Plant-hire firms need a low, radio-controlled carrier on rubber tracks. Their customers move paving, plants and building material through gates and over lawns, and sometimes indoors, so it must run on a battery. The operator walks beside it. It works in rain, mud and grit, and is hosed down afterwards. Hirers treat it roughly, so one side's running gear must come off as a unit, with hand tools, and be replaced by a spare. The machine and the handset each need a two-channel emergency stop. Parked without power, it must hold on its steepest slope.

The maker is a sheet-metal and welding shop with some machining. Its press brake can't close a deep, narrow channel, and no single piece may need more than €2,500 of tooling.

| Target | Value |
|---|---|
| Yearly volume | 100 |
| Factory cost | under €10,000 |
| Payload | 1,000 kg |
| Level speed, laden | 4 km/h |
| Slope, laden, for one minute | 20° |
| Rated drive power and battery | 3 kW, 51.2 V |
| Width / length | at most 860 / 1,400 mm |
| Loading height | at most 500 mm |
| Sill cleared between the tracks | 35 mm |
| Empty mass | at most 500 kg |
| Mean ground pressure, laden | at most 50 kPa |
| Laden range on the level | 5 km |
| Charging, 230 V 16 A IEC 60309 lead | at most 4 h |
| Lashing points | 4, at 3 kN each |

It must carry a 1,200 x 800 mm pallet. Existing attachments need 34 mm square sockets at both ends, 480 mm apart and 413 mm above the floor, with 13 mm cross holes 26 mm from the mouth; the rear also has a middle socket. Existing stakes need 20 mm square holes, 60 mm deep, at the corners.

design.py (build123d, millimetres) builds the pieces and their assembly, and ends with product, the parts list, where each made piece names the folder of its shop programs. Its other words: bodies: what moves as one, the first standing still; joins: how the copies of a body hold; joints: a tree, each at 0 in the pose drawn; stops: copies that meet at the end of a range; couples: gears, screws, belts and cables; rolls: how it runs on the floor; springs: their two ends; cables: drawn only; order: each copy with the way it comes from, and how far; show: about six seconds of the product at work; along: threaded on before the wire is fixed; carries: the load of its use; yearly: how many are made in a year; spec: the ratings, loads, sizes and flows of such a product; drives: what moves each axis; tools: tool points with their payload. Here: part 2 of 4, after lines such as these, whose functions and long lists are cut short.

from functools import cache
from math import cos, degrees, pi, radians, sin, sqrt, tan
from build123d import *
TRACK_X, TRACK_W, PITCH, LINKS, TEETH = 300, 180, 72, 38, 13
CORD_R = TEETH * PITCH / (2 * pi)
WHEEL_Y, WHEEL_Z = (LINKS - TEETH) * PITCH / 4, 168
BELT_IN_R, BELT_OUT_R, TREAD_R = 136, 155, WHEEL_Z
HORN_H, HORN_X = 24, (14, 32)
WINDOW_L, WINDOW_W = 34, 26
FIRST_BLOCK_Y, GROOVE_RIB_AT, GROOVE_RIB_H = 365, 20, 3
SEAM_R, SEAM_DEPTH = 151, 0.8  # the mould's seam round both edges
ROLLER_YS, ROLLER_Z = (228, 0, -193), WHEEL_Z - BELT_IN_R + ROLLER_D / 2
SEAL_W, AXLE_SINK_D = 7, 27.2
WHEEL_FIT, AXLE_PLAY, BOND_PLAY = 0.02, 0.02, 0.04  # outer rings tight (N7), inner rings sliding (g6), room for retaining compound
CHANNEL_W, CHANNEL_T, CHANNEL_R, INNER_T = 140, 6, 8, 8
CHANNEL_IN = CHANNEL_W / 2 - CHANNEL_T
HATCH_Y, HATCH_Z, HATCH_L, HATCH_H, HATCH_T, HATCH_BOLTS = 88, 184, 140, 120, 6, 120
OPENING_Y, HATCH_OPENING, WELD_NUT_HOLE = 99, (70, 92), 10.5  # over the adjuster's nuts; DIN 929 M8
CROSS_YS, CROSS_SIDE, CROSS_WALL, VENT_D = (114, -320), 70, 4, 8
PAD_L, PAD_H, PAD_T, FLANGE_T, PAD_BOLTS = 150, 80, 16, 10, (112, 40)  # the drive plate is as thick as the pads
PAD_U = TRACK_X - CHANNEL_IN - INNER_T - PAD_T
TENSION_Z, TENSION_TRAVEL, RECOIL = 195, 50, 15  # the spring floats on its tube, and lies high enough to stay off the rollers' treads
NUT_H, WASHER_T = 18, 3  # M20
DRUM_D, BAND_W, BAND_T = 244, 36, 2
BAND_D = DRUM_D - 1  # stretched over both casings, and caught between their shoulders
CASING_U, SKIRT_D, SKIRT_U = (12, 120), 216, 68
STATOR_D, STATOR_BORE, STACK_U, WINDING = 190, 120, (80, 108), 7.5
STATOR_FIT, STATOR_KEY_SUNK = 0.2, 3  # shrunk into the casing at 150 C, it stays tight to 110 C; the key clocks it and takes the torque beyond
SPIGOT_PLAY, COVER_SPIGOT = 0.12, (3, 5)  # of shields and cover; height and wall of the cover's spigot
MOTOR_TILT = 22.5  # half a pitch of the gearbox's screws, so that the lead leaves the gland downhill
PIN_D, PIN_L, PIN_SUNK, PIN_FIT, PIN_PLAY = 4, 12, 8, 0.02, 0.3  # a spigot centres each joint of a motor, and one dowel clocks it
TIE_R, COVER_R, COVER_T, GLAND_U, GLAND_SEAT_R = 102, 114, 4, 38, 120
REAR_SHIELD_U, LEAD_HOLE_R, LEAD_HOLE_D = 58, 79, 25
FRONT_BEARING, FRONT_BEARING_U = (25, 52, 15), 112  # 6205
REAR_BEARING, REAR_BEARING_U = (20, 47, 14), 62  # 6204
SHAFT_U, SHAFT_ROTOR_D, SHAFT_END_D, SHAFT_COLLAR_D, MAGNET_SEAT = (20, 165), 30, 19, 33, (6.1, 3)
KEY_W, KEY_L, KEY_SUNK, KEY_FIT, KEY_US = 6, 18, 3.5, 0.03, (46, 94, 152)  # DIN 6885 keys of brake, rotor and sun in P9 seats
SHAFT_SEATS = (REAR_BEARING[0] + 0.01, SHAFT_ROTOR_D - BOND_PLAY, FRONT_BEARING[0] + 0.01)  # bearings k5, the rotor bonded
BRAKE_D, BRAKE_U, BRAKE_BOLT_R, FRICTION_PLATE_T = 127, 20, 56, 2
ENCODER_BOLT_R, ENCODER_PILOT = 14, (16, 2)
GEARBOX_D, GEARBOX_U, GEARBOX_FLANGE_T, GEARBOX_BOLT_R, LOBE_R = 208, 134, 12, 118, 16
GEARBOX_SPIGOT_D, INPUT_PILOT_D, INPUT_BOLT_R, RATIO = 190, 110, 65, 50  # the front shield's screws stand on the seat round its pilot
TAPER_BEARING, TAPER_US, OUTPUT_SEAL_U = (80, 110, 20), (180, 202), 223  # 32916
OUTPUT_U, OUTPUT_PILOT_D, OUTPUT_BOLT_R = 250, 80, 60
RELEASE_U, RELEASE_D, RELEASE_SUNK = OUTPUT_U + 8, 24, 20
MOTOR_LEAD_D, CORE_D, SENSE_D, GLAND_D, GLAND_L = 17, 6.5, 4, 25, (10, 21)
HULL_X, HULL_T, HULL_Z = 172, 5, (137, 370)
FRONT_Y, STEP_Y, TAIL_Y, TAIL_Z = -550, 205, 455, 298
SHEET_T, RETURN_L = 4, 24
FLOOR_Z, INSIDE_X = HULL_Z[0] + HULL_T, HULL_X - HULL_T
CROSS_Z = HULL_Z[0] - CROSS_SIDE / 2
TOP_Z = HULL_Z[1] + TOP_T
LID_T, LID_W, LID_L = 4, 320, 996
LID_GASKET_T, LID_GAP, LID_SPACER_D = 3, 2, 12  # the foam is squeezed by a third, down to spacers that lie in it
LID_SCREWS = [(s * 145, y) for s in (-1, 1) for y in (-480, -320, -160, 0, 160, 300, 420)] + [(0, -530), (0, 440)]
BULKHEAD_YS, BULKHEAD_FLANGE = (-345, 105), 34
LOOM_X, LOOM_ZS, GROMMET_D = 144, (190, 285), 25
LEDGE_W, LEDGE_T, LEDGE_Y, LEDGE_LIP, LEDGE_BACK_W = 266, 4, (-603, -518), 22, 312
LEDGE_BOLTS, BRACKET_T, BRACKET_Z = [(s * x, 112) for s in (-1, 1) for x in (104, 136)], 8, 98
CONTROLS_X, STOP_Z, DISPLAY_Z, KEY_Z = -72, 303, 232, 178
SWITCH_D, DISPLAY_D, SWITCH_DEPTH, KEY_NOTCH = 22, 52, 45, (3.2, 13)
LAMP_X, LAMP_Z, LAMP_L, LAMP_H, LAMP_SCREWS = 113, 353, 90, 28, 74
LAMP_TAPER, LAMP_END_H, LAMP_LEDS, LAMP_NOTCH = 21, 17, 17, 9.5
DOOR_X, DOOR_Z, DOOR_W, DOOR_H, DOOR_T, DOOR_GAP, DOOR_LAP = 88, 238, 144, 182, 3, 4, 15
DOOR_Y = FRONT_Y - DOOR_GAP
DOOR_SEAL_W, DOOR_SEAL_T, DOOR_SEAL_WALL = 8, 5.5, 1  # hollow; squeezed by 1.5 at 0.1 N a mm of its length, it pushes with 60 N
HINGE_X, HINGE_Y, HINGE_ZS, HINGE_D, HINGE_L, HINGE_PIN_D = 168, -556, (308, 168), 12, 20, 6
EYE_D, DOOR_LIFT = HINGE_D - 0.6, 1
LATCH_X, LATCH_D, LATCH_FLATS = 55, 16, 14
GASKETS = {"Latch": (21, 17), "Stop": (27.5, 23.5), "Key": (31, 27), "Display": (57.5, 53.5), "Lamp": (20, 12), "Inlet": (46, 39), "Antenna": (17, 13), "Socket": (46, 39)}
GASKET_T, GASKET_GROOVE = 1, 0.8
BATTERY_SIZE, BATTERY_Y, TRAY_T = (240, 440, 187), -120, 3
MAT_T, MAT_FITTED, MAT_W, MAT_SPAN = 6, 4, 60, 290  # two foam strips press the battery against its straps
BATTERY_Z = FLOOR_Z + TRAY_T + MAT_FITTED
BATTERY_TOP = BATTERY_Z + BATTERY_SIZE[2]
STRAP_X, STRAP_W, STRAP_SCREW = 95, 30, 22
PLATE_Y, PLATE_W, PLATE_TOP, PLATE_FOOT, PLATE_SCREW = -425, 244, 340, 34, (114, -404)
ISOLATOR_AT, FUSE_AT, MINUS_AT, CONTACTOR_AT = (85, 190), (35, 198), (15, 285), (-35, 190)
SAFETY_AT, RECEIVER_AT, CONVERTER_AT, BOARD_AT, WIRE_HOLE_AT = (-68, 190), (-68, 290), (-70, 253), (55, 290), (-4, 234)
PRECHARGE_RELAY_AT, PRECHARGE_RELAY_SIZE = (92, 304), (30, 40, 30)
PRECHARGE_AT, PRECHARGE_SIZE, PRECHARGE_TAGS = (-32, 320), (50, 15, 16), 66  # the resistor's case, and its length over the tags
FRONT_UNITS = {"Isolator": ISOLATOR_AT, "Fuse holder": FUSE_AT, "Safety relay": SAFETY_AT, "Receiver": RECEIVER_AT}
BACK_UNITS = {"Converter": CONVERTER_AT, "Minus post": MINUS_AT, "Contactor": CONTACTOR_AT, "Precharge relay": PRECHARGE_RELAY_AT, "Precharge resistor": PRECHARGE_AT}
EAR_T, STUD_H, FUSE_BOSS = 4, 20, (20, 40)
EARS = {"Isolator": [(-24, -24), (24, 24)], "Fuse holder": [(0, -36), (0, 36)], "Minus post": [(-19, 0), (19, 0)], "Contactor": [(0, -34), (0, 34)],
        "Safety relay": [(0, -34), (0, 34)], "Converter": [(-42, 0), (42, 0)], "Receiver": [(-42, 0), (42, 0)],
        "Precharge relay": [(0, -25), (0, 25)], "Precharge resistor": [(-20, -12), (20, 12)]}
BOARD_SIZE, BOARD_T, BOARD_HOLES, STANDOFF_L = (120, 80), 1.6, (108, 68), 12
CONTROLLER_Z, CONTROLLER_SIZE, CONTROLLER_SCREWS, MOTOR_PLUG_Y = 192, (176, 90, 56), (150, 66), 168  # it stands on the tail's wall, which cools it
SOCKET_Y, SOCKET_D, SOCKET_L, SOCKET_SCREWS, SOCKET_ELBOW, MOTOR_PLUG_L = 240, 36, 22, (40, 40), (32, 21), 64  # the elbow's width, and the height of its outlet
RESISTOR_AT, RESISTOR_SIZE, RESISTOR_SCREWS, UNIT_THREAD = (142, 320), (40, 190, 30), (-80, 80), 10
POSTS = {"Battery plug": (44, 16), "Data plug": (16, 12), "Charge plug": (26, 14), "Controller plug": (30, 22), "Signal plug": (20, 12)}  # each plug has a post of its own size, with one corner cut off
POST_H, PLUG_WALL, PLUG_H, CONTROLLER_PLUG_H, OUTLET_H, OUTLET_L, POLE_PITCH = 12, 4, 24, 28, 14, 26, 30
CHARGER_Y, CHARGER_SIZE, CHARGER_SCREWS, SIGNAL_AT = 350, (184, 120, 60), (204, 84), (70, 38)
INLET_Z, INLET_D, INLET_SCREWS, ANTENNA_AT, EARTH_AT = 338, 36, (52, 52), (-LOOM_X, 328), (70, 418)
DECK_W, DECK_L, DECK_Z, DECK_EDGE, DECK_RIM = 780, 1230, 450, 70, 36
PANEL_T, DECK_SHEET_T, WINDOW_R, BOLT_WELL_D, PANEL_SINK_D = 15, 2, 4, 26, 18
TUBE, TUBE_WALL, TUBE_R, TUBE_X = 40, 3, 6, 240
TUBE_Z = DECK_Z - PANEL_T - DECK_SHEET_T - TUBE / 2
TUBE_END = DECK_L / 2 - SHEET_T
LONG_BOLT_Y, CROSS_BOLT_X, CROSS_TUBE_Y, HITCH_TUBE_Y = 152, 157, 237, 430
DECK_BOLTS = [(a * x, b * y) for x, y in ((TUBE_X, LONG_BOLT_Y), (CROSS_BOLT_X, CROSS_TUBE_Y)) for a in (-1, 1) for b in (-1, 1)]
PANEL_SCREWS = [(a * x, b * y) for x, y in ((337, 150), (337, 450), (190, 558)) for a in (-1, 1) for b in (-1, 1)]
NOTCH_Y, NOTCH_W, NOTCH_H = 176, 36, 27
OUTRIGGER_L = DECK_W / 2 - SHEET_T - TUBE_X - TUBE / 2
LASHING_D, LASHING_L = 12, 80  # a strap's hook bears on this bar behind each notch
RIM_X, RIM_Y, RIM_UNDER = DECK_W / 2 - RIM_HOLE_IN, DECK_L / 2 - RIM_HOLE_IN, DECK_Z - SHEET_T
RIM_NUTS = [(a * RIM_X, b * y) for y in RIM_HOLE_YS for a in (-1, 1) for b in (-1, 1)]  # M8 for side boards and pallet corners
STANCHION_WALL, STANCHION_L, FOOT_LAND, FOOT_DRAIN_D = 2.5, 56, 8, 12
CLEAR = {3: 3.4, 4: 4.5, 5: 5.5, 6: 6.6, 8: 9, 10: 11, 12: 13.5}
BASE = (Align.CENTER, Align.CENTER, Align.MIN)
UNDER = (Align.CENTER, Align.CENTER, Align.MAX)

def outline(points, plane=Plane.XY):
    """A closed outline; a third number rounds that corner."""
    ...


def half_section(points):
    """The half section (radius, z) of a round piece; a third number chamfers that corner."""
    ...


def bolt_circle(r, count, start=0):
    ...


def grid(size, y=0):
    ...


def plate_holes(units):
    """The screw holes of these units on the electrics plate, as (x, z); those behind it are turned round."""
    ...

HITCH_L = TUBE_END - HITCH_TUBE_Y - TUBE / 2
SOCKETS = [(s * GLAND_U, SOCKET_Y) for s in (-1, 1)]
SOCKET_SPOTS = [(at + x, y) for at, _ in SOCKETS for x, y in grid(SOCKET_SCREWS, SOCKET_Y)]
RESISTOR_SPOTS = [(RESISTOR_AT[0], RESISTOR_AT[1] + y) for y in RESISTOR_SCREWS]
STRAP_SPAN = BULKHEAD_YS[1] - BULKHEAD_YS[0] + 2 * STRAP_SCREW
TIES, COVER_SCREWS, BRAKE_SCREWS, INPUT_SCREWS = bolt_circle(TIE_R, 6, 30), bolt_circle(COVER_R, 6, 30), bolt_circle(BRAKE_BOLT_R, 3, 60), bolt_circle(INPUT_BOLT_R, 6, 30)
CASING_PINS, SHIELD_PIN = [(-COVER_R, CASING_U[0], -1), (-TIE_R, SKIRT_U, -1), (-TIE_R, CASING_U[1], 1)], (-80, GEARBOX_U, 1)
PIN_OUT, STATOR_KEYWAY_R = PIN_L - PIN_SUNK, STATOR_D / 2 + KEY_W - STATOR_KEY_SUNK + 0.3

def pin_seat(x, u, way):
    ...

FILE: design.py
def make_rear_shield():
    _, outside, width = REAR_BEARING
    r, hub, lip = (SKIRT_D - SPIGOT_PLAY) / 2, REAR_BEARING_U + width, REAR_BEARING_U - 0.2
    with BuildPart() as part:
        revolve(half_section([(20, REAR_SHIELD_U), (r, REAR_SHIELD_U, 0.5), (r, SKIRT_U, 1), (32, SKIRT_U), (32, hub, 1), (outside / 2, hub, 0.5), (outside / 2, lip), (20, lip)]), Axis.Z)
        with Locations(Plane.XY.offset(SKIRT_U)):
            with Locations(*TIES):
                Hole(CLEAR[6] / 2)
            with Locations(*BRAKE_SCREWS):
                Hole(3)  # M6
            with Locations((LEAD_HOLE_R, 0)):
                Hole(LEAD_HOLE_D / 2)
            with Locations((-TIE_R, 0)):
                Hole((PIN_D + PIN_PLAY) / 2)
    return part.part


KEY_SEATS = list(zip(KEY_US, (SHAFT_END_D / 2, SHAFT_ROTOR_D / 2, SHAFT_END_D / 2)))


def make_rotor_shaft():
    """Stainless, so that it doesn't short the field of the encoder's magnet."""
    end, (rear, rotor, front) = (SHAFT_END_D - 0.02) / 2, [d / 2 for d in SHAFT_SEATS]
    collar, nose = REAR_BEARING_U + REAR_BEARING[2], FRONT_BEARING_U + FRONT_BEARING[2] + 1
    with BuildPart() as part:
        revolve(half_section([(0, SHAFT_U[0]), (end, SHAFT_U[0], 0.8), (end, REAR_BEARING_U - 3.5), (rear, REAR_BEARING_U - 2), (rear, collar), (13, collar), (13, STACK_U[0]),
                              (rotor, STACK_U[0], 0.5), (rotor, STACK_U[1]), (SHAFT_COLLAR_D / 2, STACK_U[1]), (SHAFT_COLLAR_D / 2, FRONT_BEARING_U), (front, FRONT_BEARING_U),
                              (front, nose, 0.8), (end, nose), (end, SHAFT_U[1], 0.8), (0, SHAFT_U[1])]), Axis.Z)
        with Locations(Plane(origin=(0, 0, SHAFT_U[0]), z_dir=(0, 0, -1))):
            Hole(MAGNET_SEAT[0] / 2, MAGNET_SEAT[1])  # the encoder's magnet
        for u, r in KEY_SEATS:
            with BuildSketch(Plane.YZ.offset(r - KEY_SUNK)):
                with Locations((0, u)):
                    SlotOverall(KEY_L - KEY_FIT, KEY_W - KEY_FIT, rotation=90)
            extrude(amount=KEY_W, mode=Mode.SUBTRACT)
    return part.part


def make_motor_cover():
    """Spigot and pocket are turned in one set-up, and centre the encoder on its magnet."""
    r, spigot, (high, wall) = DRUM_D / 2 - BAND_T - 0.5, (SKIRT_D - SPIGOT_PLAY) / 2, COVER_SPIGOT
    pilot, floor = ENCODER_PILOT[0] / 2, COVER_T - ENCODER_PILOT[1]
    with BuildPart() as part:
        revolve(half_section([(0, 0), (r, 0), (r, COVER_T), (spigot, COVER_T), (spigot, COVER_T + high, 0.5), (spigot - wall, COVER_T + high), (spigot - wall, COVER_T),
                              (pilot, COVER_T, 0.3), (pilot, floor), (0, floor)]), Axis.Z)
        with Locations(Plane.XY.offset(COVER_T)):
            with Locations(*COVER_SCREWS):
                Hole(CLEAR[5] / 2)
            with Locations(*bolt_circle(ENCODER_BOLT_R, 2, 90)):
                Hole(1.5)  # M3
            with Locations((-COVER_R, 0)):
                Hole((PIN_D + PIN_PLAY) / 2)
    return part.part


def make_drum_band():
    with BuildPart() as part:
        with BuildSketch():
            Circle(BAND_D / 2)
            Circle(BAND_D / 2 - BAND_T, mode=Mode.SUBTRACT)
        extrude(amount=BAND_W / 2, both=True)
    return part.part


# Bought: track

STRAIGHT, BEND = 2 * WHEEL_Y, pi * CORD_R
FIRST_BLOCK = WHEEL_Y - FIRST_BLOCK_Y
SPROCKET_PHASE = 90 + degrees((FIRST_BLOCK - 5 * PITCH) / CORD_R)  # of a tooth, from +y toward +z


def on_track(s, r):
    """(y, z) about the track's middle, s along the cord from the top of the sprocket forward, r from the wheels' centres."""
    half, s = divmod(s % (LINKS * PITCH), STRAIGHT + BEND)
    turn = max(s - STRAIGHT, 0) / CORD_R
    y, z = WHEEL_Y - min(s, STRAIGHT) - r * sin(turn), r * cos(turn)
    return (-y, -z) if half else (y, z)


def endless(section):
    """A section (x, r) taken right round the track."""
    with BuildPart() as loop:
        for s in (-1, 1):
            face = outline([(x, s * r) for x, r in section], Plane.XZ.offset(s * WHEEL_Y))
            extrude(face, amount=STRAIGHT, dir=(0, s, 0))
            revolve(face, Axis((0, -s * WHEEL_Y, 0), (1, 0, 0)), 180)
    return loop.part


def lug(s, rows):
    """A solid across the track through rows (x, r0, r1, from and to at r0, from and to at r1)."""
    wires = [Wire.make_polygon([(x, *on_track(s + ds, r)) for ds, r in ((a, r0), (b, r0), (d, r1), (c, r1))]) for x, r0, r1, a, b, c, d in rows]
    return Solid.make_loft(wires, ruled=True)


def make_track():
    half, blocks = TRACK_W / 2, [FIRST_BLOCK + k * PITCH for k in range(LINKS)]
    seam = [(half, SEAM_R - SEAM_DEPTH), (half - SEAM_DEPTH, SEAM_R), (half, SEAM_R + SEAM_DEPTH)]
    side = [(62, BELT_IN_R), (68, BELT_IN_R + 6), (half - 3, BELT_IN_R + 10), (half, BELT_IN_R + 12), *seam, (half, BELT_OUT_R - 1), (half - 2, BELT_OUT_R)]
    ribs = [p for x in range(74, 26, -7) for p in ((x + 0.8, TREAD_R), (x, TREAD_R - 1.2), (x - 0.8, TREAD_R))]
    crown = [(13, BELT_OUT_R - 1), (half - 1, BELT_OUT_R - 1), (half - 1, BELT_OUT_R + 1), (80, TREAD_R), *ribs, (22, TREAD_R)]
    low, high, horn = BELT_OUT_R - 12, TREAD_R + 8, BELT_IN_R - HORN_H
    treads, w = [], WINDOW_L / 2
    # Staggered tread blocks with fine ribs
    for way, row in ((-1, blocks[0::2]), (1, blocks[1::2])):
        band = endless([(way * x, r) for x, r in crown])
        for s in row:
            block = band & lug(s, [(way * x, low, high, a - 22, b + 22, a + 6, b - 6) for x, a, b in ((10, -40, 34), (50, -32, 36), (half, -27, 27))])
            sipes = [lug(s + ds, [(way * x, r, high, -0.6, 0.6, -0.6, 0.6) for x, r in ((79, TREAD_R - 0.5), (half - 0.5, BELT_OUT_R + 0.3))]) for ds in (-11, 0, 11)]
            treads.append(block - sipes)
    # Guide horns on the cores, windows for the sprocket between them
    horns = [lug(s + PITCH / 2, [(way * HORN_X[0], horn, BELT_IN_R + 2, -8, 8, -15, 15), (way * (HORN_X[1] - 8), horn, BELT_IN_R + 2, -8, 8, -15, 15),
                                 (way * HORN_X[1], BELT_IN_R - 2, BELT_IN_R + 2, -14, 14, -15, 15)]) for s in blocks for way in (-1, 1)]
    windows = [lug(s, [(x, BELT_IN_R - 4, BELT_OUT_R + 3, -w - 1, w + 1, -w + 5, w - 5) for x in (-WINDOW_W / 2 + 0.5, WINDOW_W / 2 - 0.5)]) for s in blocks]
    # A low rib crosses the centre groove before and behind each window
    bars = [lug(s + way * GROOVE_RIB_AT, [(x, BELT_OUT_R - 2, BELT_OUT_R + GROOVE_RIB_H, -4, 4, -2, 2) for x in (-12.5, 12.5)]) for s in blocks for way in (-1, 1)]
    with BuildPart() as part:
        add(endless(side + [(-x, r) for x, r in reversed(side)]))
        add(windows, mode=Mode.SUBTRACT, clean=False)
        add(horns + treads + bars, clean=False)
    return part.part


# Bought: bearings, seals and the parts of the drive

def ring(outside, bore, width, start=0):
    with BuildPart() as part:
        with BuildSketch(Plane.XY.offset(start)):
            Circle(outside / 2)
            Circle(bore / 2, mode=Mode.SUBTRACT)
        extrude(amount=width)
    return part.part


def shoulder_d(bearing):
    return round(bearing[0] + 0.32 * (bearing[1] - bearing[0]), 1)


def make_inner_ring(bearing):
    return ring(shoulder_d(bearing), bearing[0], bearing[2])


def make_outer_ring(bearing):
    """With its balls and seals, which lie a little below the faces."""
    bore, outside, width = bearing
    r, land = shoulder_d(bearing) / 2 + 0.05, (bore + outside - shoulder_d(bearing)) / 2
    with BuildPart() as part:
        revolve(half_section([(r, 0.3), (land, 0.3), (land, 0), (outside / 2, 0), (outside / 2, width), (land, width), (land, width - 0.3), (r, width - 0.3)]), Axis.Z)
    return part.part


def make_shaft_seal(bore, outside, width=SEAL_W, lip=0):
    r = bore / 2
    with BuildPart() as part:
        revolve(half_section([(r - lip, width), (r - lip, 1), (r + 2, 1), (r + 2, width - 2), (outside / 2 - 2, width - 2), (outside / 2 - 2, 0), (outside / 2, 0), (outside / 2, width)]), Axis.Z)
    return part.part


def make_circlip(bearing, clip):
    with BuildPart() as part:
        with BuildSketch():
            Circle(clip[0] / 2)
            Circle(bearing[1] / 2 - 3.5, mode=Mode.SUBTRACT)
            Rectangle(clip[0], 12, align=(Align.MIN, Align.CENTER), mode=Mode.SUBTRACT)
        extrude(amount=clip[1])
    return part.part


def keyed_bore(d, start):
    with BuildSketch(Plane.XY.offset(start)) as sketch:
        Circle(d / 2)
        Rectangle(d / 2 + KEY_W - KEY_SUNK + 0.3, KEY_W + 0.04, align=(Align.MIN, Align.CENTER))
    return sketch.sketch


def make_shaft_key():
    with BuildPart() as part:
        with BuildSketch(Plane.YZ):
            SlotOverall(KEY_L, KEY_W, rotation=90)
        extrude(amount=KEY_W)
    return part.part


def make_stator():
    r, bore, (a, b) = STATOR_D / 2, STATOR_BORE / 2, STACK_U
    with BuildPart() as part:
        revolve(half_section([(bore, a), (bore + 3, a), (bore + 3, a - WINDING, 2), (r - 5, a - WINDING, 1), (r - 5, a), (r, a), (r, b), (r - 5, b), (r - 5, b + WINDING, 1),
                              (bore + 3, b + WINDING, 2), (bore + 3, b), (bore, b)]), Axis.Z)
        with Locations((r - STATOR_KEY_SUNK, 0, a)):
            Box(KEY_W, KEY_W + BOND_PLAY, b - a, align=(Align.MIN, Align.CENTER, Align.MIN), mode=Mode.SUBTRACT)
    return part.part


def make_rotor():
    r, (a, b) = STATOR_BORE / 2 - 0.8, STACK_U
    with BuildPart() as part:
        revolve(half_section([(0, a), (24, a), (24, a + 8), (r - 12, a + 8), (r - 12, a), (r, a), (r, b), (r - 12, b), (r - 12, b - 8), (24, b - 8), (24, b), (0, b)]), Axis.Z)
        extrude(keyed_bore(SHAFT_ROTOR_D, a), amount=b - a, mode=Mode.SUBTRACT)
    return part.part


FRICTION_U = REAR_SHIELD_U - FRICTION_PLATE_T


def make_brake_plate():
    """The hardened steel face that the lining rubs on."""
    with BuildPart() as part:
        add(ring(BRAKE_D, 40, FRICTION_PLATE_T, FRICTION_U))
        with Locations(*[(x, y, REAR_SHIELD_U) for x, y in BRAKE_SCREWS]):
            Hole(CLEAR[6] / 2)
    return part.part


def make_brake_magnet():
    r, face = BRAKE_D / 2, FRICTION_U
    with BuildPart() as part:
        revolve(half_section([(18, BRAKE_U), (r, BRAKE_U, 1), (r, face), (49, face), (49, face - 8.3), (18, face - 8.3)]), Axis.Z)
        with Locations(*BRAKE_SCREWS):
            Hole(CLEAR[6] / 2, face)
    return part.part


def make_brake_disc():
    face = FRICTION_U - 0.3
    with BuildPart() as part:
        revolve(half_section([(0, face - 21), (17, face - 21), (17, face - 7.7), (48, face - 7.7), (48, face), (0, face)]), Axis.Z)
        extrude(keyed_bore(SHAFT_END_D, BRAKE_U), amount=face, mode=Mode.SUBTRACT)
    return part.part


def make_encoder():
    with BuildPart() as part:
        Cylinder(20, 6, align=BASE)
        Cylinder((ENCODER_PILOT[0] - 0.04) / 2, ENCODER_PILOT[1] - 0.3, align=UNDER)
        with Locations((20, 0, 0)):
            Box(8, 14, 7, align=BASE)  # keyed socket
        with Locations(*bolt_circle(ENCODER_BOLT_R, 2, 90)):
            Hole(CLEAR[3] / 2, 7)
    return part.part


GEAR_ROOM_U, LOBES = (GEARBOX_U + 18, TAPER_US[0]), bolt_circle(GEARBOX_BOLT_R, 8)


def make_gearbox_case():
    """The ring gear is the wall of the gear room."""
    r, seat, flange, end = GEARBOX_D / 2, TAPER_BEARING[1] / 2, PAD_U - GEARBOX_FLANGE_T, OUTPUT_SEAL_U + 9
    with BuildPart() as part:
        revolve(half_section([(20, GEARBOX_U + 3), (INPUT_PILOT_D / 2, GEARBOX_U + 3), (INPUT_PILOT_D / 2, GEARBOX_U), (r, GEARBOX_U, 1), (r, GEARBOX_U + 16), (r + 3, GEARBOX_U + 16, 1), (r + 3, GEARBOX_U + 44, 1),
                              (r, GEARBOX_U + 44), (r, PAD_U), (GEARBOX_SPIGOT_D / 2, PAD_U), (GEARBOX_SPIGOT_D / 2, end, 1), (60, end), (60, OUTPUT_SEAL_U), (seat, OUTPUT_SEAL_U),
                              (seat, TAPER_US[1]), (seat - 3, TAPER_US[1]), (seat - 3, TAPER_US[1] - 2), (seat, TAPER_US[1] - 2), (seat, GEAR_ROOM_U[1]), (90, GEAR_ROOM_U[1]),
                              (90, GEAR_ROOM_U[0]), (20, GEAR_ROOM_U[0])]), Axis.Z)
        with BuildSketch(Plane.XY.offset(flange)) as lobed:
            Circle(GEARBOX_BOLT_R + 6)
            with Locations(*LOBES):
                Circle(LOBE_R)
            fillet(lobed.vertices().filter_by(lambda v: abs(Vector(v).length - GEARBOX_BOLT_R - 6) < 0.01), 20)
            Circle(r - 1, mode=Mode.SUBTRACT)
            with Locations(*LOBES):
                Circle(CLEAR[12] / 2, mode=Mode.SUBTRACT)
        extrude(amount=GEARBOX_FLANGE_T)
        with Locations(*[(x, y, GEARBOX_U) for x, y in INPUT_SCREWS]):
            Cylinder(4, 16, align=BASE, mode=Mode.SUBTRACT)  # M8
        with Locations(pin_seat(SHIELD_PIN[0], GEARBOX_U, -1)):
            Hole((PIN_D + PIN_PLAY) / 2, PIN_OUT + 2)
    return part.part


def make_gearbox_carrier():
    """Both planet stages and the output shaft; the teeth are left out"""
    shaft, a, b = TAPER_BEARING[0] / 2, GEAR_ROOM_U[0] + 1, GEAR_ROOM_U[1] - 1
    flange, stem, floor = OUTPUT_SEAL_U + 10, RELEASE_D / 2, RELEASE_U - RELEASE_SUNK
    with BuildPart() as part:
        revolve(half_section([(22.5, a), (89, a), (89, b), (shaft + 4, b), (shaft + 4, TAPER_US[0]), (shaft, TAPER_US[0]), (shaft, OUTPUT_SEAL_U - 1), (shaft + 5, OUTPUT_SEAL_U - 1), (shaft + 5, OUTPUT_SEAL_U),
                              (50, OUTPUT_SEAL_U), (50, flange), (75, flange), (75, OUTPUT_U, 1), (OUTPUT_PILOT_D / 2, OUTPUT_U), (OUTPUT_PILOT_D / 2, RELEASE_U, 1),
                              (stem, RELEASE_U), (stem, floor + 4), (stem + 2, floor + 4), (stem + 2, floor), (0, floor), (0, b), (22.5, b)]), Axis.Z)
        with Locations(*[(x, y, OUTPUT_U) for x, y in bolt_circle(OUTPUT_BOLT_R, 8, 22.5)]):
            Hole(6, OUTPUT_U - flange)  # M12
    return part.part


def make_gearbox_release():
    """For towing with dead brakes: a quarter turn with a 19 socket draws the second stage's sun out of mesh. A detent holds both ends."""
    stem, floor = RELEASE_D / 2 - 0.05, RELEASE_U - RELEASE_SUNK + 0.1
    with BuildPart() as part:
        revolve(half_section([(0, floor), (stem + 2, floor), (stem + 2, floor + 3.8), (stem, floor + 3.8), (stem, RELEASE_U + 1, 0.5), (0, RELEASE_U + 1)]), Axis.Z)
        with Locations((0, 0, RELEASE_U + 1)):
            add(hexagon(19, 9))
    return part.part


def make_gearbox_sun():
    start = GEARBOX_U + 4
    with BuildPart() as part:
        revolve(half_section([(0, start), (14.5, start), (14.5, GEAR_ROOM_U[0] + 0.1), (22, GEAR_ROOM_U[0] + 0.1), (22, GEAR_ROOM_U[1] - 1.1), (0, GEAR_ROOM_U[1] - 1.1)]), Axis.Z)
        extrude(keyed_bore(SHAFT_END_D, start), amount=SHAFT_U[1] + 1 - start, mode=Mode.SUBTRACT)
    return part.part


def make_taper_cone():
    bore, _, width = TAPER_BEARING
    with BuildPart() as part:
        revolve(half_section([(bore / 2, 0), (bore / 2 + 12, 0), (bore / 2 + 7, width), (bore / 2, width)]), Axis.Z)
    return part.part


def make_taper_cup():
    bore, outside, width = TAPER_BEARING
    with BuildPart() as part:
        revolve(half_section([(bore / 2 + 11.05, 4), (outside / 2, 4), (outside / 2, width), (bore / 2 + 7.05, width)]), Axis.Z)
    return part.part


# Bought: screws and small hardware

def make_cap_screw(d, length):
    head, key = {3: (5.5, 2.5), 4: (7, 3), 5: (8.5, 4), 6: (10, 5), 8: (13, 6), 12: (18, 10)}[d]
    with BuildPart() as part:
        revolve(half_section([(0, -length), (d / 2, -length, 0.4), (d / 2, 0), (head / 2, 0), (head / 2, d, d / 10), (0, d)]), Axis.Z)
        with BuildSketch(Plane.XY.offset(d)):
            RegularPolygon(key / 2, 6, major_radius=False)
        extrude(amount=-0.55 * d, mode=Mode.SUBTRACT)
    return part.part


def make_button_screw(d, length):
    head, high, key = {4: (7.6, 2.2, 2.5), 5: (9.5, 2.75, 3), 6: (10.5, 3.3, 4)}[d]
    with BuildPart() as part:
        revolve(half_section([(0, -length), (d / 2, -length, 0.4), (d / 2, 0), (head / 2, 0), (head / 2, high / 6), (0.38 * head, 0.7 * high), (0.23 * head, high), (0, high)]), Axis.Z)
        with BuildSketch(Plane.XY.offset(high)):
            RegularPolygon(key / 2, 6, major_radius=False)
        extrude(amount=-0.6 * high, mode=Mode.SUBTRACT)
    return part.part


def make_countersunk_screw(d, length):
    head, key = 2.24 * d, {8: 5, 12: 8}[d]
    with BuildPart() as part:
        revolve(half_section([(0, -length), (d / 2, -length, 0.6), (d / 2, (d - head) / 2), (head / 2, 0), (0, 0)]), Axis.Z)
        with BuildSketch():
            RegularPolygon(key / 2, 6, major_radius=False)
        extrude(amount=-0.44 * d, mode=Mode.SUBTRACT)
    return part.part


def hexagon(flats, high, bore=0):
    with BuildPart() as part:
        with BuildSketch():
            RegularPolygon(flats / 2, 6, major_radius=False)
        extrude(amount=high)
        corner, edge = flats * 0.6, min(flats * 0.06, high / 4)
        revolve(half_section([(bore / 2, 0), (flats / 2, 0), (corner, edge), (corner, high - edge), (flats / 2, high), (bore / 2, high)]), Axis.Z, mode=Mode.INTERSECT)
    return part.part


def make_hex_bolt(d, length):
    with BuildPart() as part:
        add(hexagon(*{8: (13, 5.3), 12: (18, 7.5)}[d]))
        Cylinder(d / 2, length, align=UNDER)
    return part.part


def make_lock_nut(d):
    flats, high, collar = {6: (10, 5.2, 1.8), 8: (13, 6.8, 2.4), 20: (30, NUT_H, 6)}[d]
    with BuildPart() as part:
        add(hexagon(flats, high, d))
        add(ring(flats - 1, d, collar, high))
    return part.part


def make_weld_nut():
    with BuildPart() as part:
        add(hexagon(14, 6.5, 8))
        add(ring(WELD_NUT_HOLE - 0.1, 8, 0.9, -0.9))
    return part.part


def make_earth_stud():
    with BuildPart() as part:
        revolve(half_section([(0, 0), (3.75, 0), (3.75, 1), (3, 1), (3, 12, 0.5), (0, 12)]), Axis.Z)
    return part.part


def make_earth_tag():
    with BuildPart() as part:
        with BuildSketch():
            Circle(6)
            Rectangle(15, 5, align=(Align.MAX, Align.CENTER))
            Circle(3.2, mode=Mode.SUBTRACT)
        extrude(amount=1)
    return part.part


def make_hinge_pin():
    """The crests of its grooved half, 6.25 across, are drawn as an even oversize"""
    r = HINGE_PIN_D / 2
    with BuildPart() as part:
        revolve(half_section([(0, 0), (r, 0, 0.6), (r, HINGE_L), (r + 0.04, HINGE_L + 2), (r + 0.04, 2 * HINGE_L, 0.6), (0, 2 * HINGE_L)]), Axis.Z)
    return part.part


def make_pin(d, length):
    with BuildPart() as part:
        revolve(half_section([(0, 0), (d / 2, 0, min(d, length) / 10), (d / 2, length, min(d, length) / 10), (0, length)]), Axis.Z)
    return part.part


def make_grommet():
    r = GROMMET_D / 2
    with BuildPart() as part:
        revolve(half_section([(r - 3, -2, 0.5), (r + 1, -2, 0.8), (r + 1, 0), (r, 0), (r, SHEET_T), (r + 1, SHEET_T), (r + 1, SHEET_T + 2, 0.8), (r - 3, SHEET_T + 2, 0.5)]), Axis.Z)
    return part.part


def make_gland():
    stub, nose = GLAND_L
    with BuildPart() as part:
        add(hexagon(30, 6))
        revolve(half_section([(0, -stub), (GLAND_D / 2, -stub), (GLAND_D / 2, 0), (14, 0), (14, nose, 2.5), (0, nose)]), Axis.Z)
        Hole((MOTOR_LEAD_D + 0.3) / 2)
    return part.part


def make_door_seal():
    r = DOOR_SEAL_W / 2
    with BuildPart() as part:
        with BuildSketch(mode=Mode.PRIVATE) as run:
            RectangleRounded(DOOR_W - DOOR_LAP, DOOR_H - DOOR_LAP, 14)
        with BuildSketch(Plane.XZ.shift_origin(((DOOR_W - DOOR_LAP) / 2, 0, 0))):
            for wall, mode in ((0, Mode.ADD), (DOOR_SEAL_WALL, Mode.SUBTRACT)):
                add(outline([(wall - r, wall), (r - wall, wall), (r - wall, DOOR_SEAL_T - wall, r - wall - 0.5), (wall - r, DOOR_SEAL_T - wall, r - wall - 0.5)]), mode=mode)
        sweep(path=run.sketch.wire())
        with Locations(Plane.XZ.offset((DOOR_H - DOOR_LAP) / 2 - r).shift_origin((0, r - (DOOR_H - DOOR_LAP) / 2, 2))):
            Cylinder(0.6, r, mode=Mode.SUBTRACT)  # vent
    return part.part


# Bought: the front panel's fittings

def make_gasket(fitting):
    return ring(*GASKETS[fitting], GASKET_T, GASKET_GROOVE - GASKET_T)


def gasket_groove(fitting):
    outside, bore = GASKETS[fitting]
    with BuildSketch() as sketch:
        Circle(outside / 2 + 0.3)
        Circle(bore / 2 - 0.3, mode=Mode.SUBTRACT)
    return sketch.sketch


def make_stop_switch():
    with BuildPart() as part:
        revolve(half_section([(0, -SWITCH_DEPTH), (10.5, -SWITCH_DEPTH), (10.5, -18), (SWITCH_D / 2, -18), (SWITCH_D / 2, 0), (14.5, 0), (14.5, 8, 1), (8, 8), (8, -8), (0, -8)]), Axis.Z)
        extrude(gasket_groove("Stop"), amount=GASKET_GROOVE, mode=Mode.SUBTRACT)
    return part.part


def make_stop_button():
    with BuildPart() as part:
        revolve(outline([(0, -4), (7.9, -4), (7.9, 12), (15, 12), (15, 26), (19, 32, 2), (19, 44, 3), (0, 47)], Plane.XZ), Axis.Z)
        with Locations((0, 0, 13)), PolarLocations(15, 16):  # grip ribs
            Box(1.4, 2, 14, align=BASE)
    return part.part


def make_key_switch():
    with BuildPart() as part:
        revolve(half_section([(0, -SWITCH_DEPTH), (10.5, -SWITCH_DEPTH), (10.5, -18), (SWITCH_D / 2, -18), (SWITCH_D / 2, 0), (16, 0), (16, 7, 3), (11, 7), (11, 18, 1.5), (7, 18), (7, -8), (0, -8)]), Axis.Z)
        with Locations((0, KEY_NOTCH[1] - 2, 0)):
            Box(KEY_NOTCH[0] - 0.4, 3, 3, align=UNDER)  # lug
        extrude(gasket_groove("Key"), amount=GASKET_GROOVE, mode=Mode.SUBTRACT)
    return part.part


KEY_EYE = 42


def make_key():
    """The key in its barrel."""
    with BuildPart() as part:
        revolve(half_section([(0, -7.9), (6.9, -7.9), (6.9, 20, 1), (0, 20)]), Axis.Z)
        with BuildSketch(Plane.YZ):
            with Locations((0, 24)):
                Rectangle(8, 10)
            with Locations((0, 38)):
                Circle(11)
            with Locations((-3, KEY_EYE)):
                Circle(3.5, mode=Mode.SUBTRACT)
        extrude(amount=1, both=True)
    return part.part


def make_key_ring():
    with BuildPart() as part:
        Torus(8, 0.7)
    return part.part


def make_spare_key():
    with BuildPart() as part:
        with BuildSketch():
            with Locations((0, -3)):
                Circle(8)
            add(outline([(-3, -8), (-3, -19), (0, -21), (3, -19), (1.5, -17), (3, -15), (1.5, -13), (3, -12), (3, -8)]))
            Circle(3, mode=Mode.SUBTRACT)
        extrude(amount=1, both=True)
    return part.part


def make_display():
    with BuildPart() as part:
        revolve(half_section([(0, -SWITCH_DEPTH + 5), (DISPLAY_D / 2, -SWITCH_DEPTH + 5), (DISPLAY_D / 2, 0), (29.5, 0), (29.5, 5, 1.5), (26, 5), (26, 3), (0, 3)]), Axis.Z)
        Box(16, 12, SWITCH_DEPTH, align=UNDER)  # keyed socket
        extrude(gasket_groove("Display"), amount=GASKET_GROOVE, mode=Mode.SUBTRACT)
    return part.part

def make_display_face():
    with BuildPart() as part:
        with BuildSketch(Plane.XY.offset(3)):
            Circle(26)
            Rectangle(52, 46, mode=Mode.INTERSECT)
            add(outline([(-16, -9, 2), (16, -9, 2), (16, 14, 8), (-16, 14, 8)]), mode=Mode.SUBTRACT)
        extrude(amount=1.5)
        # Three keys under the window, three signal lamps over it
        for y, pitch, r in ((-15.5, 11, 3.5), (19, 8, 1.2)):
            with Locations((0, y, 4.5)), GridLocations(pitch, 1, 3, 1):
                Cylinder(r, 0.6, align=BASE)
    return part.part


def lamp_outline(inset):
    """It narrows toward both screws."""
    x, waist, y, end = LAMP_L / 2 - inset, LAMP_L / 2 - LAMP_TAPER, LAMP_H / 2 - inset, LAMP_END_H / 2 - inset
    side = [(waist, -y, 20), (x, -end, 2), (x, end, 2), (waist, y, 20)]
    return outline(side + [(-u, -v, r) for u, v, r in side])


def make_lamp_base():
    with BuildPart() as part:
        with BuildSketch():
            add(lamp_outline(0))
            with Locations((-LAMP_SCREWS / 2, 0), (LAMP_SCREWS / 2, 0)):
                Circle(CLEAR[4] / 2, mode=Mode.SUBTRACT)
        extrude(amount=6)
        Cylinder(4, 8, align=UNDER)  # the lead's sleeve
        extrude(gasket_groove("Lamp"), amount=GASKET_GROOVE, mode=Mode.SUBTRACT)
    return part.part


def make_lamp_lens():
    with BuildPart() as part:
        with BuildSketch(Plane.XY.offset(6)):
            add(lamp_outline(1))
        extrude(amount=4)
        chamfer(part.edges().group_by(Axis.Z)[-1], 1)
        with BuildSketch(Plane.XY.offset(6)):  # it forks round the screws' heads
            with Locations((-LAMP_L / 2, 0), (LAMP_L / 2, 0)):
                SlotCenterToCenter(LAMP_L - LAMP_SCREWS, LAMP_NOTCH)
        extrude(amount=4, mode=Mode.SUBTRACT)
        with Locations(*[(k * LAMP_LEDS, 0, 10) for k in (-1, 0, 1)]):
            Cone(8, 4.5, 2.5, align=BASE)
    return part.part


def make_latch_body():
    with BuildPart() as part:
        revolve(half_section([(4, -14), (LATCH_D / 2, -14), (LATCH_D / 2, 0), (11.5, 0), (11.5, 5, 2), (4, 5)]), Axis.Z)
        extrude(gasket_groove("Latch"), amount=GASKET_GROOVE, mode=Mode.SUBTRACT)
        with Locations(*[(0, s * (LATCH_FLATS / 2 + 1), 0) for s in (-1, 1)]):
            Box(LATCH_D, 2, 14, align=UNDER, mode=Mode.SUBTRACT)
    return part.part


CAM_Z = -14.2


def make_latch_wing():
    with BuildPart() as part:
        revolve(half_section([(0, CAM_Z), (3.9, CAM_Z), (3.9, 5.1), (7, 5.1), (7, 10, 1), (0, 10)]), Axis.Z)
        extrude(outline([(-7, 9), (13, 9), (13, 20, 4), (-7, 18, 4)], Plane.XZ), amount=2, both=True)
        with Locations((0, 0, CAM_Z)):
            Box(5.5, 5.5, 2.8, align=UNDER)
        with Locations((0, 0, CAM_Z - 3)):
            Cylinder(2, 12, align=BASE, mode=Mode.SUBTRACT)  # M4
    return part.part


def make_latch_cam():
    """Cranked, so that its tip bears on the back of the front panel; ramps round the tip draw the door onto its seal."""
    tip, reach, half, run, drop = -DOOR_T - DOOR_GAP - SHEET_T - 0.05, 35, 9, 7, 1.8
    with BuildPart() as part:
        extrude(outline([(7, CAM_Z), (-15, CAM_Z), (-19, tip), (run - reach, tip), (-reach, tip - drop), (-reach, tip - 3), (-20, tip - 3), (-16, CAM_Z - 3), (7, CAM_Z - 3)], Plane.XZ), amount=half, both=True)
        for s in (-1, 1):
            extrude(outline([(s * half, tip), (s * (half - run), tip), (s * half, tip - drop)], Plane.YZ), amount=reach, both=True, mode=Mode.SUBTRACT)
        Box(5.6, 5.6, 40, mode=Mode.SUBTRACT)
    return part.part


# Bought: the electrics

def eared(name, width, height):
    """The mounting flange of a unit on the electrics plate."""
    with BuildSketch() as sketch:
        RectangleRounded(width, height, 4)
        with Locations(*EARS[name]):
            Circle(CLEAR[4] / 2, mode=Mode.SUBTRACT)
    return sketch.sketch


def make_isolator():
    with BuildPart() as part:
        extrude(eared("Isolator", 60, 60), amount=EAR_T)
        revolve(half_section([(0, -SHEET_T - STUD_H - 10), (22, -SHEET_T - STUD_H - 10, 2), (22, 0), (27, 0), (27, 28, 2), (6, 28), (6, 16), (9, 16), (9, 12), (0, 12)]), Axis.Z)
    return part.part


def make_isolator_knob():
    with BuildPart() as part:
        revolve(half_section([(0, 12.1), (8.9, 12.1), (8.9, 15.9), (5.9, 15.9), (5.9, 28.2), (22, 28.2), (22, 36, 2), (0, 36)]), Axis.Z)
        with BuildSketch(Plane.XY.offset(36)):
            SlotOverall(38, 10, rotation=90)
        extrude(amount=16)
    return part.part


def boxed(name, flange, size):
    with BuildPart() as part:
        extrude(eared(name, *flange), amount=EAR_T)
        with BuildSketch():
            RectangleRounded(*size[:2], 3)
        extrude(amount=size[2])
        chamfer(part.edges().group_by(Axis.Z)[-1], 1.5)
    return part.part


def make_fuse_holder():
    """The fuses lie under its front cover, in reach of the door; its studs stand behind the plate."""
    with BuildPart() as part:
        add(boxed("Fuse holder", (24, 82), (30, 60, 32)))
        with BuildSketch():
            RectangleRounded(*FUSE_BOSS, 3)
        extrude(amount=-SHEET_T - STUD_H - 10)
    return part.part


def make_minus_post():
    return boxed("Minus post", (50, 30), (24, 60, 32))


def make_converter():
    return boxed("Converter", (96, 36), (72, 44, 30))


def make_safety_relay():
    return boxed("Safety relay", (50, 78), (72, 58, 30))


def make_receiver():
    return boxed("Receiver", (96, 50), (72, 62, 30))


def make_contactor():
    with BuildPart() as part:
        extrude(eared("Contactor", 24, 78), amount=EAR_T)
        revolve(half_section([(0, 0), (28, 0), (28, 42, 3), (0, 42)]), Axis.Z)
    return part.part


def make_precharge_relay():
    return boxed("Precharge relay", (24, 60), PRECHARGE_RELAY_SIZE)


def make_precharge_resistor():
    with BuildPart() as part:
        add(boxed("Precharge resistor", (PRECHARGE_SIZE[0], 32), PRECHARGE_SIZE))
        with Locations((0, 0, PRECHARGE_SIZE[2] / 2)):
            Cylinder(2, PRECHARGE_TAGS, rotation=(0, 90, 0))
    return part.part


def finned(size, fins):
    """A cased unit with cooling fins across its top."""
    with BuildPart() as part:
        Box(*size, align=BASE)
        with Locations((0, 0, size[2])):
            with GridLocations(10, 1, fins, 1):
                Box(5, size[1], 8, align=UNDER, mode=Mode.SUBTRACT)
    return part.part


def post(name, grip=0):
    """The section of a plug's post; the cut corner lets the plug go on one way only."""
    w, d = ((side - grip) / 2 for side in POSTS[name])
    return outline([(-w, -d, 2), (w, -d, 2), (w, d - 5), (w - 5, d), (-w, d, 2)])


def make_plug(name, high, outlets=(), outlet_d=0):
    """A cap over its post, with outlets toward local -y."""
    with BuildPart() as part:
        with BuildSketch():
            RectangleRounded(*[side + 2 * PLUG_WALL for side in POSTS[name]], 4)
        extrude(amount=high)
        chamfer(part.edges().group_by(Axis.Z)[-1], 1.5)
        for x in outlets:
            with Locations(Plane.XZ.shift_origin((x, 0, OUTLET_H))):
                Cylinder(outlet_d / 2, OUTLET_L, align=BASE)
        extrude(post(name, 0.04), amount=POST_H, mode=Mode.SUBTRACT)
    return part.part


CONTROLLER_POSTS = [Pos(x, CONTROLLER_SIZE[1] / 2, STEP_Y - SHEET_T - MOTOR_PLUG_Y) * Rot(-90, 0, 0) for x, _ in SOCKETS]


def make_controller():
    with BuildPart() as part:
        add(finned(CONTROLLER_SIZE, 17))
        for place in CONTROLLER_POSTS:
            extrude(place * post("Controller plug"), amount=POST_H)
        with Locations(*grid(CONTROLLER_SCREWS)):
            Cylinder(2.5, UNIT_THREAD, align=BASE, mode=Mode.SUBTRACT)  # M5
    return part.part


def make_resistor():
    with BuildPart() as part:
        add(finned(RESISTOR_SIZE, 3))
        with Locations(*[(0, y) for y in RESISTOR_SCREWS]):
            Cylinder(2.5, UNIT_THREAD, align=BASE, mode=Mode.SUBTRACT)  # M5
    return part.part


CHARGER_POST = Pos(SIGNAL_AT[0], -CHARGER_SIZE[1] / 2, SIGNAL_AT[1]) * Rot(90, 0, 0)


def make_charger():
    with BuildPart() as part:
        with BuildSketch():
            RectangleRounded(CHARGER_SCREWS[0] + 18, CHARGER_SIZE[1], 5)
            with Locations(*grid(CHARGER_SCREWS)):
                Circle(CLEAR[4] / 2, mode=Mode.SUBTRACT)
        extrude(amount=EAR_T)
        add(finned(CHARGER_SIZE, 17))
        extrude(CHARGER_POST * post("Signal plug"), amount=POST_H)
    return part.part


def socket_mouth(play):
    """The round insert of a motor's plug, with the groove for its socket's key."""
    with BuildSketch() as sketch:
        Circle(SOCKET_D / 2 - 4 - play)
        with Locations((0, SOCKET_D / 2 - 4)):
            Rectangle(4 + 2 * play, 5 + 2 * play, mode=Mode.SUBTRACT)
    return sketch.sketch


def make_motor_socket():
    """Its flange lies on the tail's floor, and its barrel looks down through it."""
    elbow, outlet = SOCKET_ELBOW
    with BuildPart() as part:
        with BuildSketch():
            RectangleRounded(*[side + 12 for side in SOCKET_SCREWS], 5)
            with Locations(*grid(SOCKET_SCREWS)):
                Circle(CLEAR[4] / 2, mode=Mode.SUBTRACT)
        extrude(amount=EAR_T)
        revolve(half_section([(0, -SOCKET_L), (SOCKET_D / 2, -SOCKET_L, 1), (SOCKET_D / 2, 0), (elbow / 2, 0), (elbow / 2, outlet + elbow / 2, 4), (0, outlet + elbow / 2)]), Axis.Z)
        with Locations(Plane.XZ.shift_origin((0, 0, outlet))):
            Cylinder(MOTOR_LEAD_D / 2 + 3, elbow / 2, align=BASE)
        extrude(Pos(0, 0, -SOCKET_L) * socket_mouth(0), amount=SOCKET_L - SHEET_T, mode=Mode.SUBTRACT)
        extrude(gasket_groove("Socket"), amount=GASKET_GROOVE, mode=Mode.SUBTRACT)
    return part.part


def make_motor_plug():
    """Its coupling ring is drawn as one with it"""
    r, ring_l = SOCKET_D / 2, SOCKET_L - SHEET_T - 4
    with BuildPart() as part:
        revolve(half_section([(0, 0), (r, 0), (r, ring_l, 1), (r + 4, ring_l, 1), (r + 4, -8, 1), (r - 1, -8), (r - 1, ring_l - MOTOR_PLUG_L, 5), (0, ring_l - MOTOR_PLUG_L)]), Axis.Z)
        extrude(socket_mouth(0.1), amount=ring_l)
    return part.part


BATTERY_POSTS = {"Battery plug": Pos(30, -190), "Data plug": Pos(-25, -190), "Charge plug": Pos(0, 190) * Rot(0, 0, 180)}
LEAD_Z = BATTERY_TOP + OUTLET_H


def make_battery():
    with BuildPart() as part:
        with BuildSketch():
            RectangleRounded(*BATTERY_SIZE[:2], 8)
        extrude(amount=BATTERY_SIZE[2])
        for name, place in BATTERY_POSTS.items():
            extrude(Pos(0, 0, BATTERY_SIZE[2]) * place * post(name), amount=POST_H)
        with Locations(*[(0, y, BATTERY_SIZE[2]) for y in (-110, 110)]):
            Box(110, 40, 24, align=UNDER, mode=Mode.SUBTRACT)  # grips
            Box(110, 12, 8, align=UNDER)
    return part.part


def make_inlet():
    with BuildPart() as part:
        with BuildSketch():
            RectangleRounded(66, 66, 5)
            with Locations(*grid(INLET_SCREWS)):
                Circle(CLEAR[4] / 2, mode=Mode.SUBTRACT)
        extrude(amount=6)
        revolve(half_section([(0, -16), (INLET_D / 2, -16), (INLET_D / 2, 0), (27, 0), (27, 52), (21.75, 52), (21.75, 14), (0, 14)]), Axis.Z)
        for (x, y), d in zip(bolt_circle(8.75, 3, 270), (7, 5, 5)):  # IEC 60309-2: earth pin at six o'clock, in a shroud of 43.5
            with Locations((x, y, 14)):
                Cylinder(d / 2, 36, align=BASE)
        extrude(gasket_groove("Inlet"), amount=GASKET_GROOVE, mode=Mode.SUBTRACT)
    return part.part


def make_inlet_cap():
    with BuildPart() as part:
        revolve(half_section([(27, 38), (30.5, 38), (30.5, 62, 4), (0, 62), (0, 52), (27, 52)]), Axis.Z)
    return part.part


def make_antenna():
    with BuildPart() as part:
        revolve(half_section([(0, -14), (6, -14), (6, 0), (9, 0), (9, 6), (5, 10), (4, 28, 1.5), (0, 28)]), Axis.Z)
        extrude(gasket_groove("Antenna"), amount=GASKET_GROOVE, mode=Mode.SUBTRACT)
    return part.part


# Where each copy stands. Lists over SIDES hold the right side's copies first.

SIDES = (-1, 1)
X, Y, Z = Vector(1, 0, 0), Vector(0, 1, 0), Vector(0, 0, 1)
GLAND_WAY = Vector(0, -cos(radians(MOTOR_TILT)), -sin(radians(MOTOR_TILT)))  # the local x of motor and gearbox


def facing(way, at, along=None):
    """A place at a point, with the piece's z along way."""
    return Location(Plane(origin=at, z_dir=way, x_dir=along or (Y if abs(way.X) > 0.5 else X if way.Y <= 0 else -X)))


def front(x, z, y=FRONT_Y):
    return facing(-Y, (x, y, z))


def back(x, z, y):
    return facing(Y, (x, y, z))


def on_drive(u=0, spots=((0, 0),), way=1, output=False):
    """Places on both sprocket axes; way -1 turns the piece to face the machine's middle."""
    along = Vector(0, cos(radians(SPROCKET_PHASE)), sin(radians(SPROCKET_PHASE))) if output else GLAND_WAY
    return [facing(s * X, (0, WHEEL_Y, WHEEL_Z), along) * Pos(x, y, u) * Rot(90 - 90 * way, 0, 0) for s in SIDES for x, y in spots]


ROLLERS = [(s * TRACK_X, y, ROLLER_Z) for s in SIDES for y in ROLLER_YS]
IDLERS = [(s * TRACK_X, -WHEEL_Y, WHEEL_Z) for s in SIDES]


def both_ends(wheels, out, along=None):
    return [facing(e * X, (x + e * out, y, z), along) for x, y, z in wheels for e in (-1, 1)]


def on_walls(out):
    """At both ends of each roller's shaft, so far outside the side plates."""
    return [facing(e * X, (x + e * (CHANNEL_IN + (CHANNEL_T if e * x > 0 else INNER_T) + out), y, z)) for x, y, z in ROLLERS for e in (-1, 1)]


def on_rod(y):
    return [back(s * TRACK_X, TENSION_Z, y) for s in SIDES]


def on_hatch(out, spots=(-HATCH_BOLTS / 2, HATCH_BOLTS / 2), way=1):
    return [facing(way * s * X, (s * (TRACK_X + CHANNEL_W / 2 + out), HATCH_Y + y, HATCH_Z)) for s in SIDES for y in spots]


def on_pads(u, way, spots=((0, 0),)):
    return [facing(way * s * X, (s * u, y + dy, CROSS_Z + dz)) for s in SIDES for y in CROSS_YS for dy, dz in spots]


def on_tail(out):
    """At the controller's four screws and the resistor's two, so far outside the hull."""
    return [back(*p, STEP_Y + out) for p in grid(CONTROLLER_SCREWS, CONTROLLER_Z)] + [facing(-Z, (x, y, TAIL_Z - out)) for x, y in RESISTOR_SPOTS]


def up(spots, z):
    return [Pos(x, y, z) for x, y in spots]


PLATE_FACE = PLATE_Y - SHEET_T
BOARD_Y = PLATE_Y - STANDOFF_L
BOARD_SPOTS = [(BOARD_AT[0] + x, z) for x, z in grid(BOARD_HOLES, BOARD_AT[1])]
LATCH = front(LATCH_X, DOOR_Z, DOOR_Y - DOOR_T)
KEY_RING = Vector(CONTROLS_X, FRONT_Y - KEY_EYE, KEY_Z - 13.65)
HINGES = list(zip(HINGE_ZS, (1, -1)))
TAIL_FLOOR = TAIL_Z + SHEET_T
STRAP_SPOTS, PLATE_SPOTS = grid((2 * STRAP_X, STRAP_SPAN), BATTERY_Y), [(s * PLATE_SCREW[0], PLATE_SCREW[1]) for s in SIDES]
CONTROLLER, CHARGER = front(0, CONTROLLER_Z, STEP_Y - SHEET_T), Pos(0, CHARGER_Y, TAIL_FLOOR)
LASHING_X, LASHING_Z = DECK_W / 2 - SHEET_T - LASHING_D / 2, DECK_Z - DECK_EDGE + NOTCH_H + LASHING_D / 2

AT = {
    "Hull tub": [Pos()], "Hull tail": [Pos()], "Front panel": [Pos(0, FRONT_Y, 0)], "Top plate": [Pos(0, 0, HULL_Z[1])],
    "Bulkhead": [Pos(0, BULKHEAD_YS[0], 0) * Rot(0, 0, 180), Pos(0, BULKHEAD_YS[1], 0)],
    "Battery tray": [Pos(0, BATTERY_Y, FLOOR_Z)], "Battery mat": up([(0, BATTERY_Y + s * MAT_SPAN / 2) for s in SIDES], FLOOR_Z + TRAY_T),
    "Cross member": [Pos(0, y, CROSS_Z) for y in CROSS_YS], "Cross flange": on_pads(PAD_U - FLANGE_T, 1),
    "Ledge bracket": [front(0, 0, LEDGE_Y[1] + BRACKET_T)], "Ledge": [Pos()],
    "Ledge bolt": [back(x, z, LEDGE_Y[1] + BRACKET_T) for x, z in LEDGE_BOLTS], "Ledge nut": [front(x, z, LEDGE_Y[1] - LEDGE_T) for x, z in LEDGE_BOLTS],
    "Lid gasket": [Pos(0, 0, TOP_Z)], "Lid spacer": up(LID_SCREWS, TOP_Z), "Lid": [Pos(0, 0, TOP_Z + LID_GAP)], "Lid screw": up(LID_SCREWS, TOP_Z + LID_GAP + LID_T),

    "Door": [front(DOOR_X, DOOR_Z, DOOR_Y)], "Door seal": [back(DOOR_X, DOOR_Z, DOOR_Y)],
    "Hinge post": [facing(e * Z, (HINGE_X, HINGE_Y, z)) for z, e in HINGES], "Hinge eye": [facing(-e * Z, (HINGE_X, HINGE_Y, z - max(e, 0) * DOOR_LIFT)) for z, e in HINGES],
    "Hinge leaf": [front(HINGE_X - sqrt((EYE_D / 2) ** 2 - (HINGE_Y - DOOR_Y + DOOR_T) ** 2), z - e * HINGE_L / 2, DOOR_Y - DOOR_T) for z, e in HINGES],
    "Hinge pin": [facing(e * Z, (HINGE_X, HINGE_Y, z - e * HINGE_L)) for z, e in HINGES],
    "Latch body": [LATCH], "Latch wing": [LATCH], "Latch cam": [LATCH], "Latch nut": [LATCH * Pos(0, 0, -DOOR_T - 3.5)],
    "Latch screw": [LATCH * Pos(0, 0, CAM_Z - 3) * Rot(180, 0, 0)],
    "Stop disc": [front(CONTROLS_X, STOP_Z)], "Stop switch": [front(CONTROLS_X, STOP_Z, FRONT_Y - 1)], "Stop button": [front(CONTROLS_X, STOP_Z, FRONT_Y - 1)],
    "Key switch": [front(CONTROLS_X, KEY_Z)], "Key": [front(CONTROLS_X, KEY_Z)], "Key ring": [facing(-Y, KEY_RING)],
    "Spare key": [facing(X, KEY_RING - 10.15 * Z)],
    "Switch nut": [back(CONTROLS_X, z, FRONT_Y + SHEET_T) for z in (STOP_Z, KEY_Z)],
    "Display": [front(CONTROLS_X, DISPLAY_Z)], "Display face": [front(CONTROLS_X, DISPLAY_Z)], "Display nut": [back(CONTROLS_X, DISPLAY_Z, FRONT_Y + SHEET_T)],
    "Lamp base": [front(s * LAMP_X, LAMP_Z) for s in SIDES], "Lamp lens": [front(s * LAMP_X, LAMP_Z) for s in SIDES],
    "Lamp screw": [front(s * LAMP_X + e * LAMP_SCREWS / 2, LAMP_Z, FRONT_Y - 6) for s in SIDES for e in (-1, 1)],

    "Electrics plate": [Pos(0, PLATE_Y, 0)], "Plate washer": up(PLATE_SPOTS, FLOOR_Z + SHEET_T), "Plate screw": up(PLATE_SPOTS, FLOOR_Z + SHEET_T + 1),
    **{name: [front(*at, PLATE_FACE)] for name, at in FRONT_UNITS.items()}, "Isolator knob": [front(*ISOLATOR_AT, PLATE_FACE)],
    **{name: [back(*at, PLATE_Y)] for name, at in BACK_UNITS.items()},
    "Unit screw": [front(*p, PLATE_FACE - EAR_T) for p in plate_holes(FRONT_UNITS)] + [back(*p, PLATE_Y + EAR_T) for p in plate_holes(BACK_UNITS)],
    "Standoff": [front(*p, PLATE_Y) for p in BOARD_SPOTS], "Interlock board": [front(*BOARD_AT, BOARD_Y)],
    "Board screw": [front(*p, BOARD_Y - BOARD_T) for p in BOARD_SPOTS],
    "Grommet": [front(s * LOOM_X, z, y) for y in (BULKHEAD_YS[0], BULKHEAD_YS[1] + SHEET_T) for s in SIDES for z in LOOM_ZS if (s, z) != (1, LOOM_ZS[0])] + [front(*WIRE_HOLE_AT, PLATE_Y)],
    "Battery": [Pos(0, BATTERY_Y, BATTERY_Z)], **{name: [Pos(0, BATTERY_Y, BATTERY_TOP) * place] for name, place in BATTERY_POSTS.items()},
    "Battery strap": up([(s * STRAP_X, BATTERY_Y) for s in SIDES], BATTERY_TOP), "Strap screw": up(STRAP_SPOTS, BATTERY_TOP + SHEET_T),
    "Strap nut": [facing(-Z, (x, y, BATTERY_TOP - SHEET_T)) for x, y in sorted(STRAP_SPOTS, key=lambda p: p[1])],
    "Controller": [CONTROLLER], "Controller screw": on_tail(1)[:4], "Controller plug": [CONTROLLER * place for place in CONTROLLER_POSTS],
    "Braking resistor": up([RESISTOR_AT], TAIL_FLOOR), "Resistor screw": on_tail(1)[4:], "Sealing washer": on_tail(0),
    "Charger": [CHARGER], "Signal plug": [CHARGER * CHARGER_POST], "Charger screw": up(grid(CHARGER_SCREWS, CHARGER_Y), TAIL_FLOOR + EAR_T),
    "Earth stud": up([EARTH_AT], TAIL_FLOOR), "Earth tag": up([EARTH_AT], TAIL_FLOOR + 1), "Earth nut": up([EARTH_AT], TAIL_FLOOR + 2),
    "Inlet": [back(0, INLET_Z, TAIL_Y)], "Inlet cap": [back(0, INLET_Z, TAIL_Y)], "Inlet screw": [back(*p, TAIL_Y + 6) for p in grid(INLET_SCREWS, INLET_Z)],
    "Antenna": [back(*ANTENNA_AT, TAIL_Y)], "Antenna nut": [front(*ANTENNA_AT, TAIL_Y - SHEET_T)],
    "Motor socket": up(SOCKETS, TAIL_FLOOR), "Socket screw": up(SOCKET_SPOTS, TAIL_FLOOR + EAR_T), "Motor plug": up(SOCKETS, TAIL_FLOOR - SOCKET_L),

    "Deck frame": [Pos(0, 0, DECK_Z)], "Deck sheet": [Pos(0, 0, TUBE_Z + TUBE / 2)], "Deck panel": [Pos(0, 0, DECK_Z)],
    "Long tube": [Pos(s * TUBE_X, 0, TUBE_Z) * Rot(0, 0, 90) for s in SIDES], "Cross tube": [Pos(0, y, TUBE_Z) for y in (-CROSS_TUBE_Y, CROSS_TUBE_Y, HITCH_TUBE_Y)],
    "Hitch socket": [Pos(0, TUBE_END - HITCH_L / 2, TUBE_Z) * Rot(0, 0, 90)], "Deck bush": up(DECK_BOLTS, TOP_Z), "Deck bolt": up(DECK_BOLTS, DECK_Z - PANEL_T),
    "Outrigger": up(grid((2 * TUBE_X + TUBE + OUTRIGGER_L, 2 * CROSS_TUBE_Y)), TUBE_Z),
    "Lashing bar": [facing(-b * Y, (a * LASHING_X, b * (CROSS_TUBE_Y - TUBE / 2), LASHING_Z)) for a in SIDES for b in SIDES],
    "Stanchion socket": [Pos(x, y, RIM_UNDER) * Rot(0, 90, 0) for x, y in grid((2 * RIM_X, 2 * RIM_Y))],
    "Socket foot": [Pos(x, y, RIM_UNDER - STANCHION_L - SHEET_T) * Rot(0, 0, turn) for (x, y), turn in zip(grid((2 * RIM_X, 2 * RIM_Y)), (180, 90, 270, 0))],
    "Rim nut": [facing(-Z, (x, y, RIM_UNDER)) for x, y in RIM_NUTS],
    "Panel screw": up(PANEL_SCREWS, DECK_Z), "Panel nut": [facing(-Z, (x, y, TUBE_Z + TUBE / 2)) for x, y in PANEL_SCREWS],

    "Right side plate": [Pos(-TRACK_X, 0, 0)], "Left side plate": [Pos(TRACK_X, 0, 0)],
    "Inner side plate": [facing(X, (s * (TRACK_X - CHANNEL_IN - INNER_T / 2), 0, 0)) for s in SIDES],
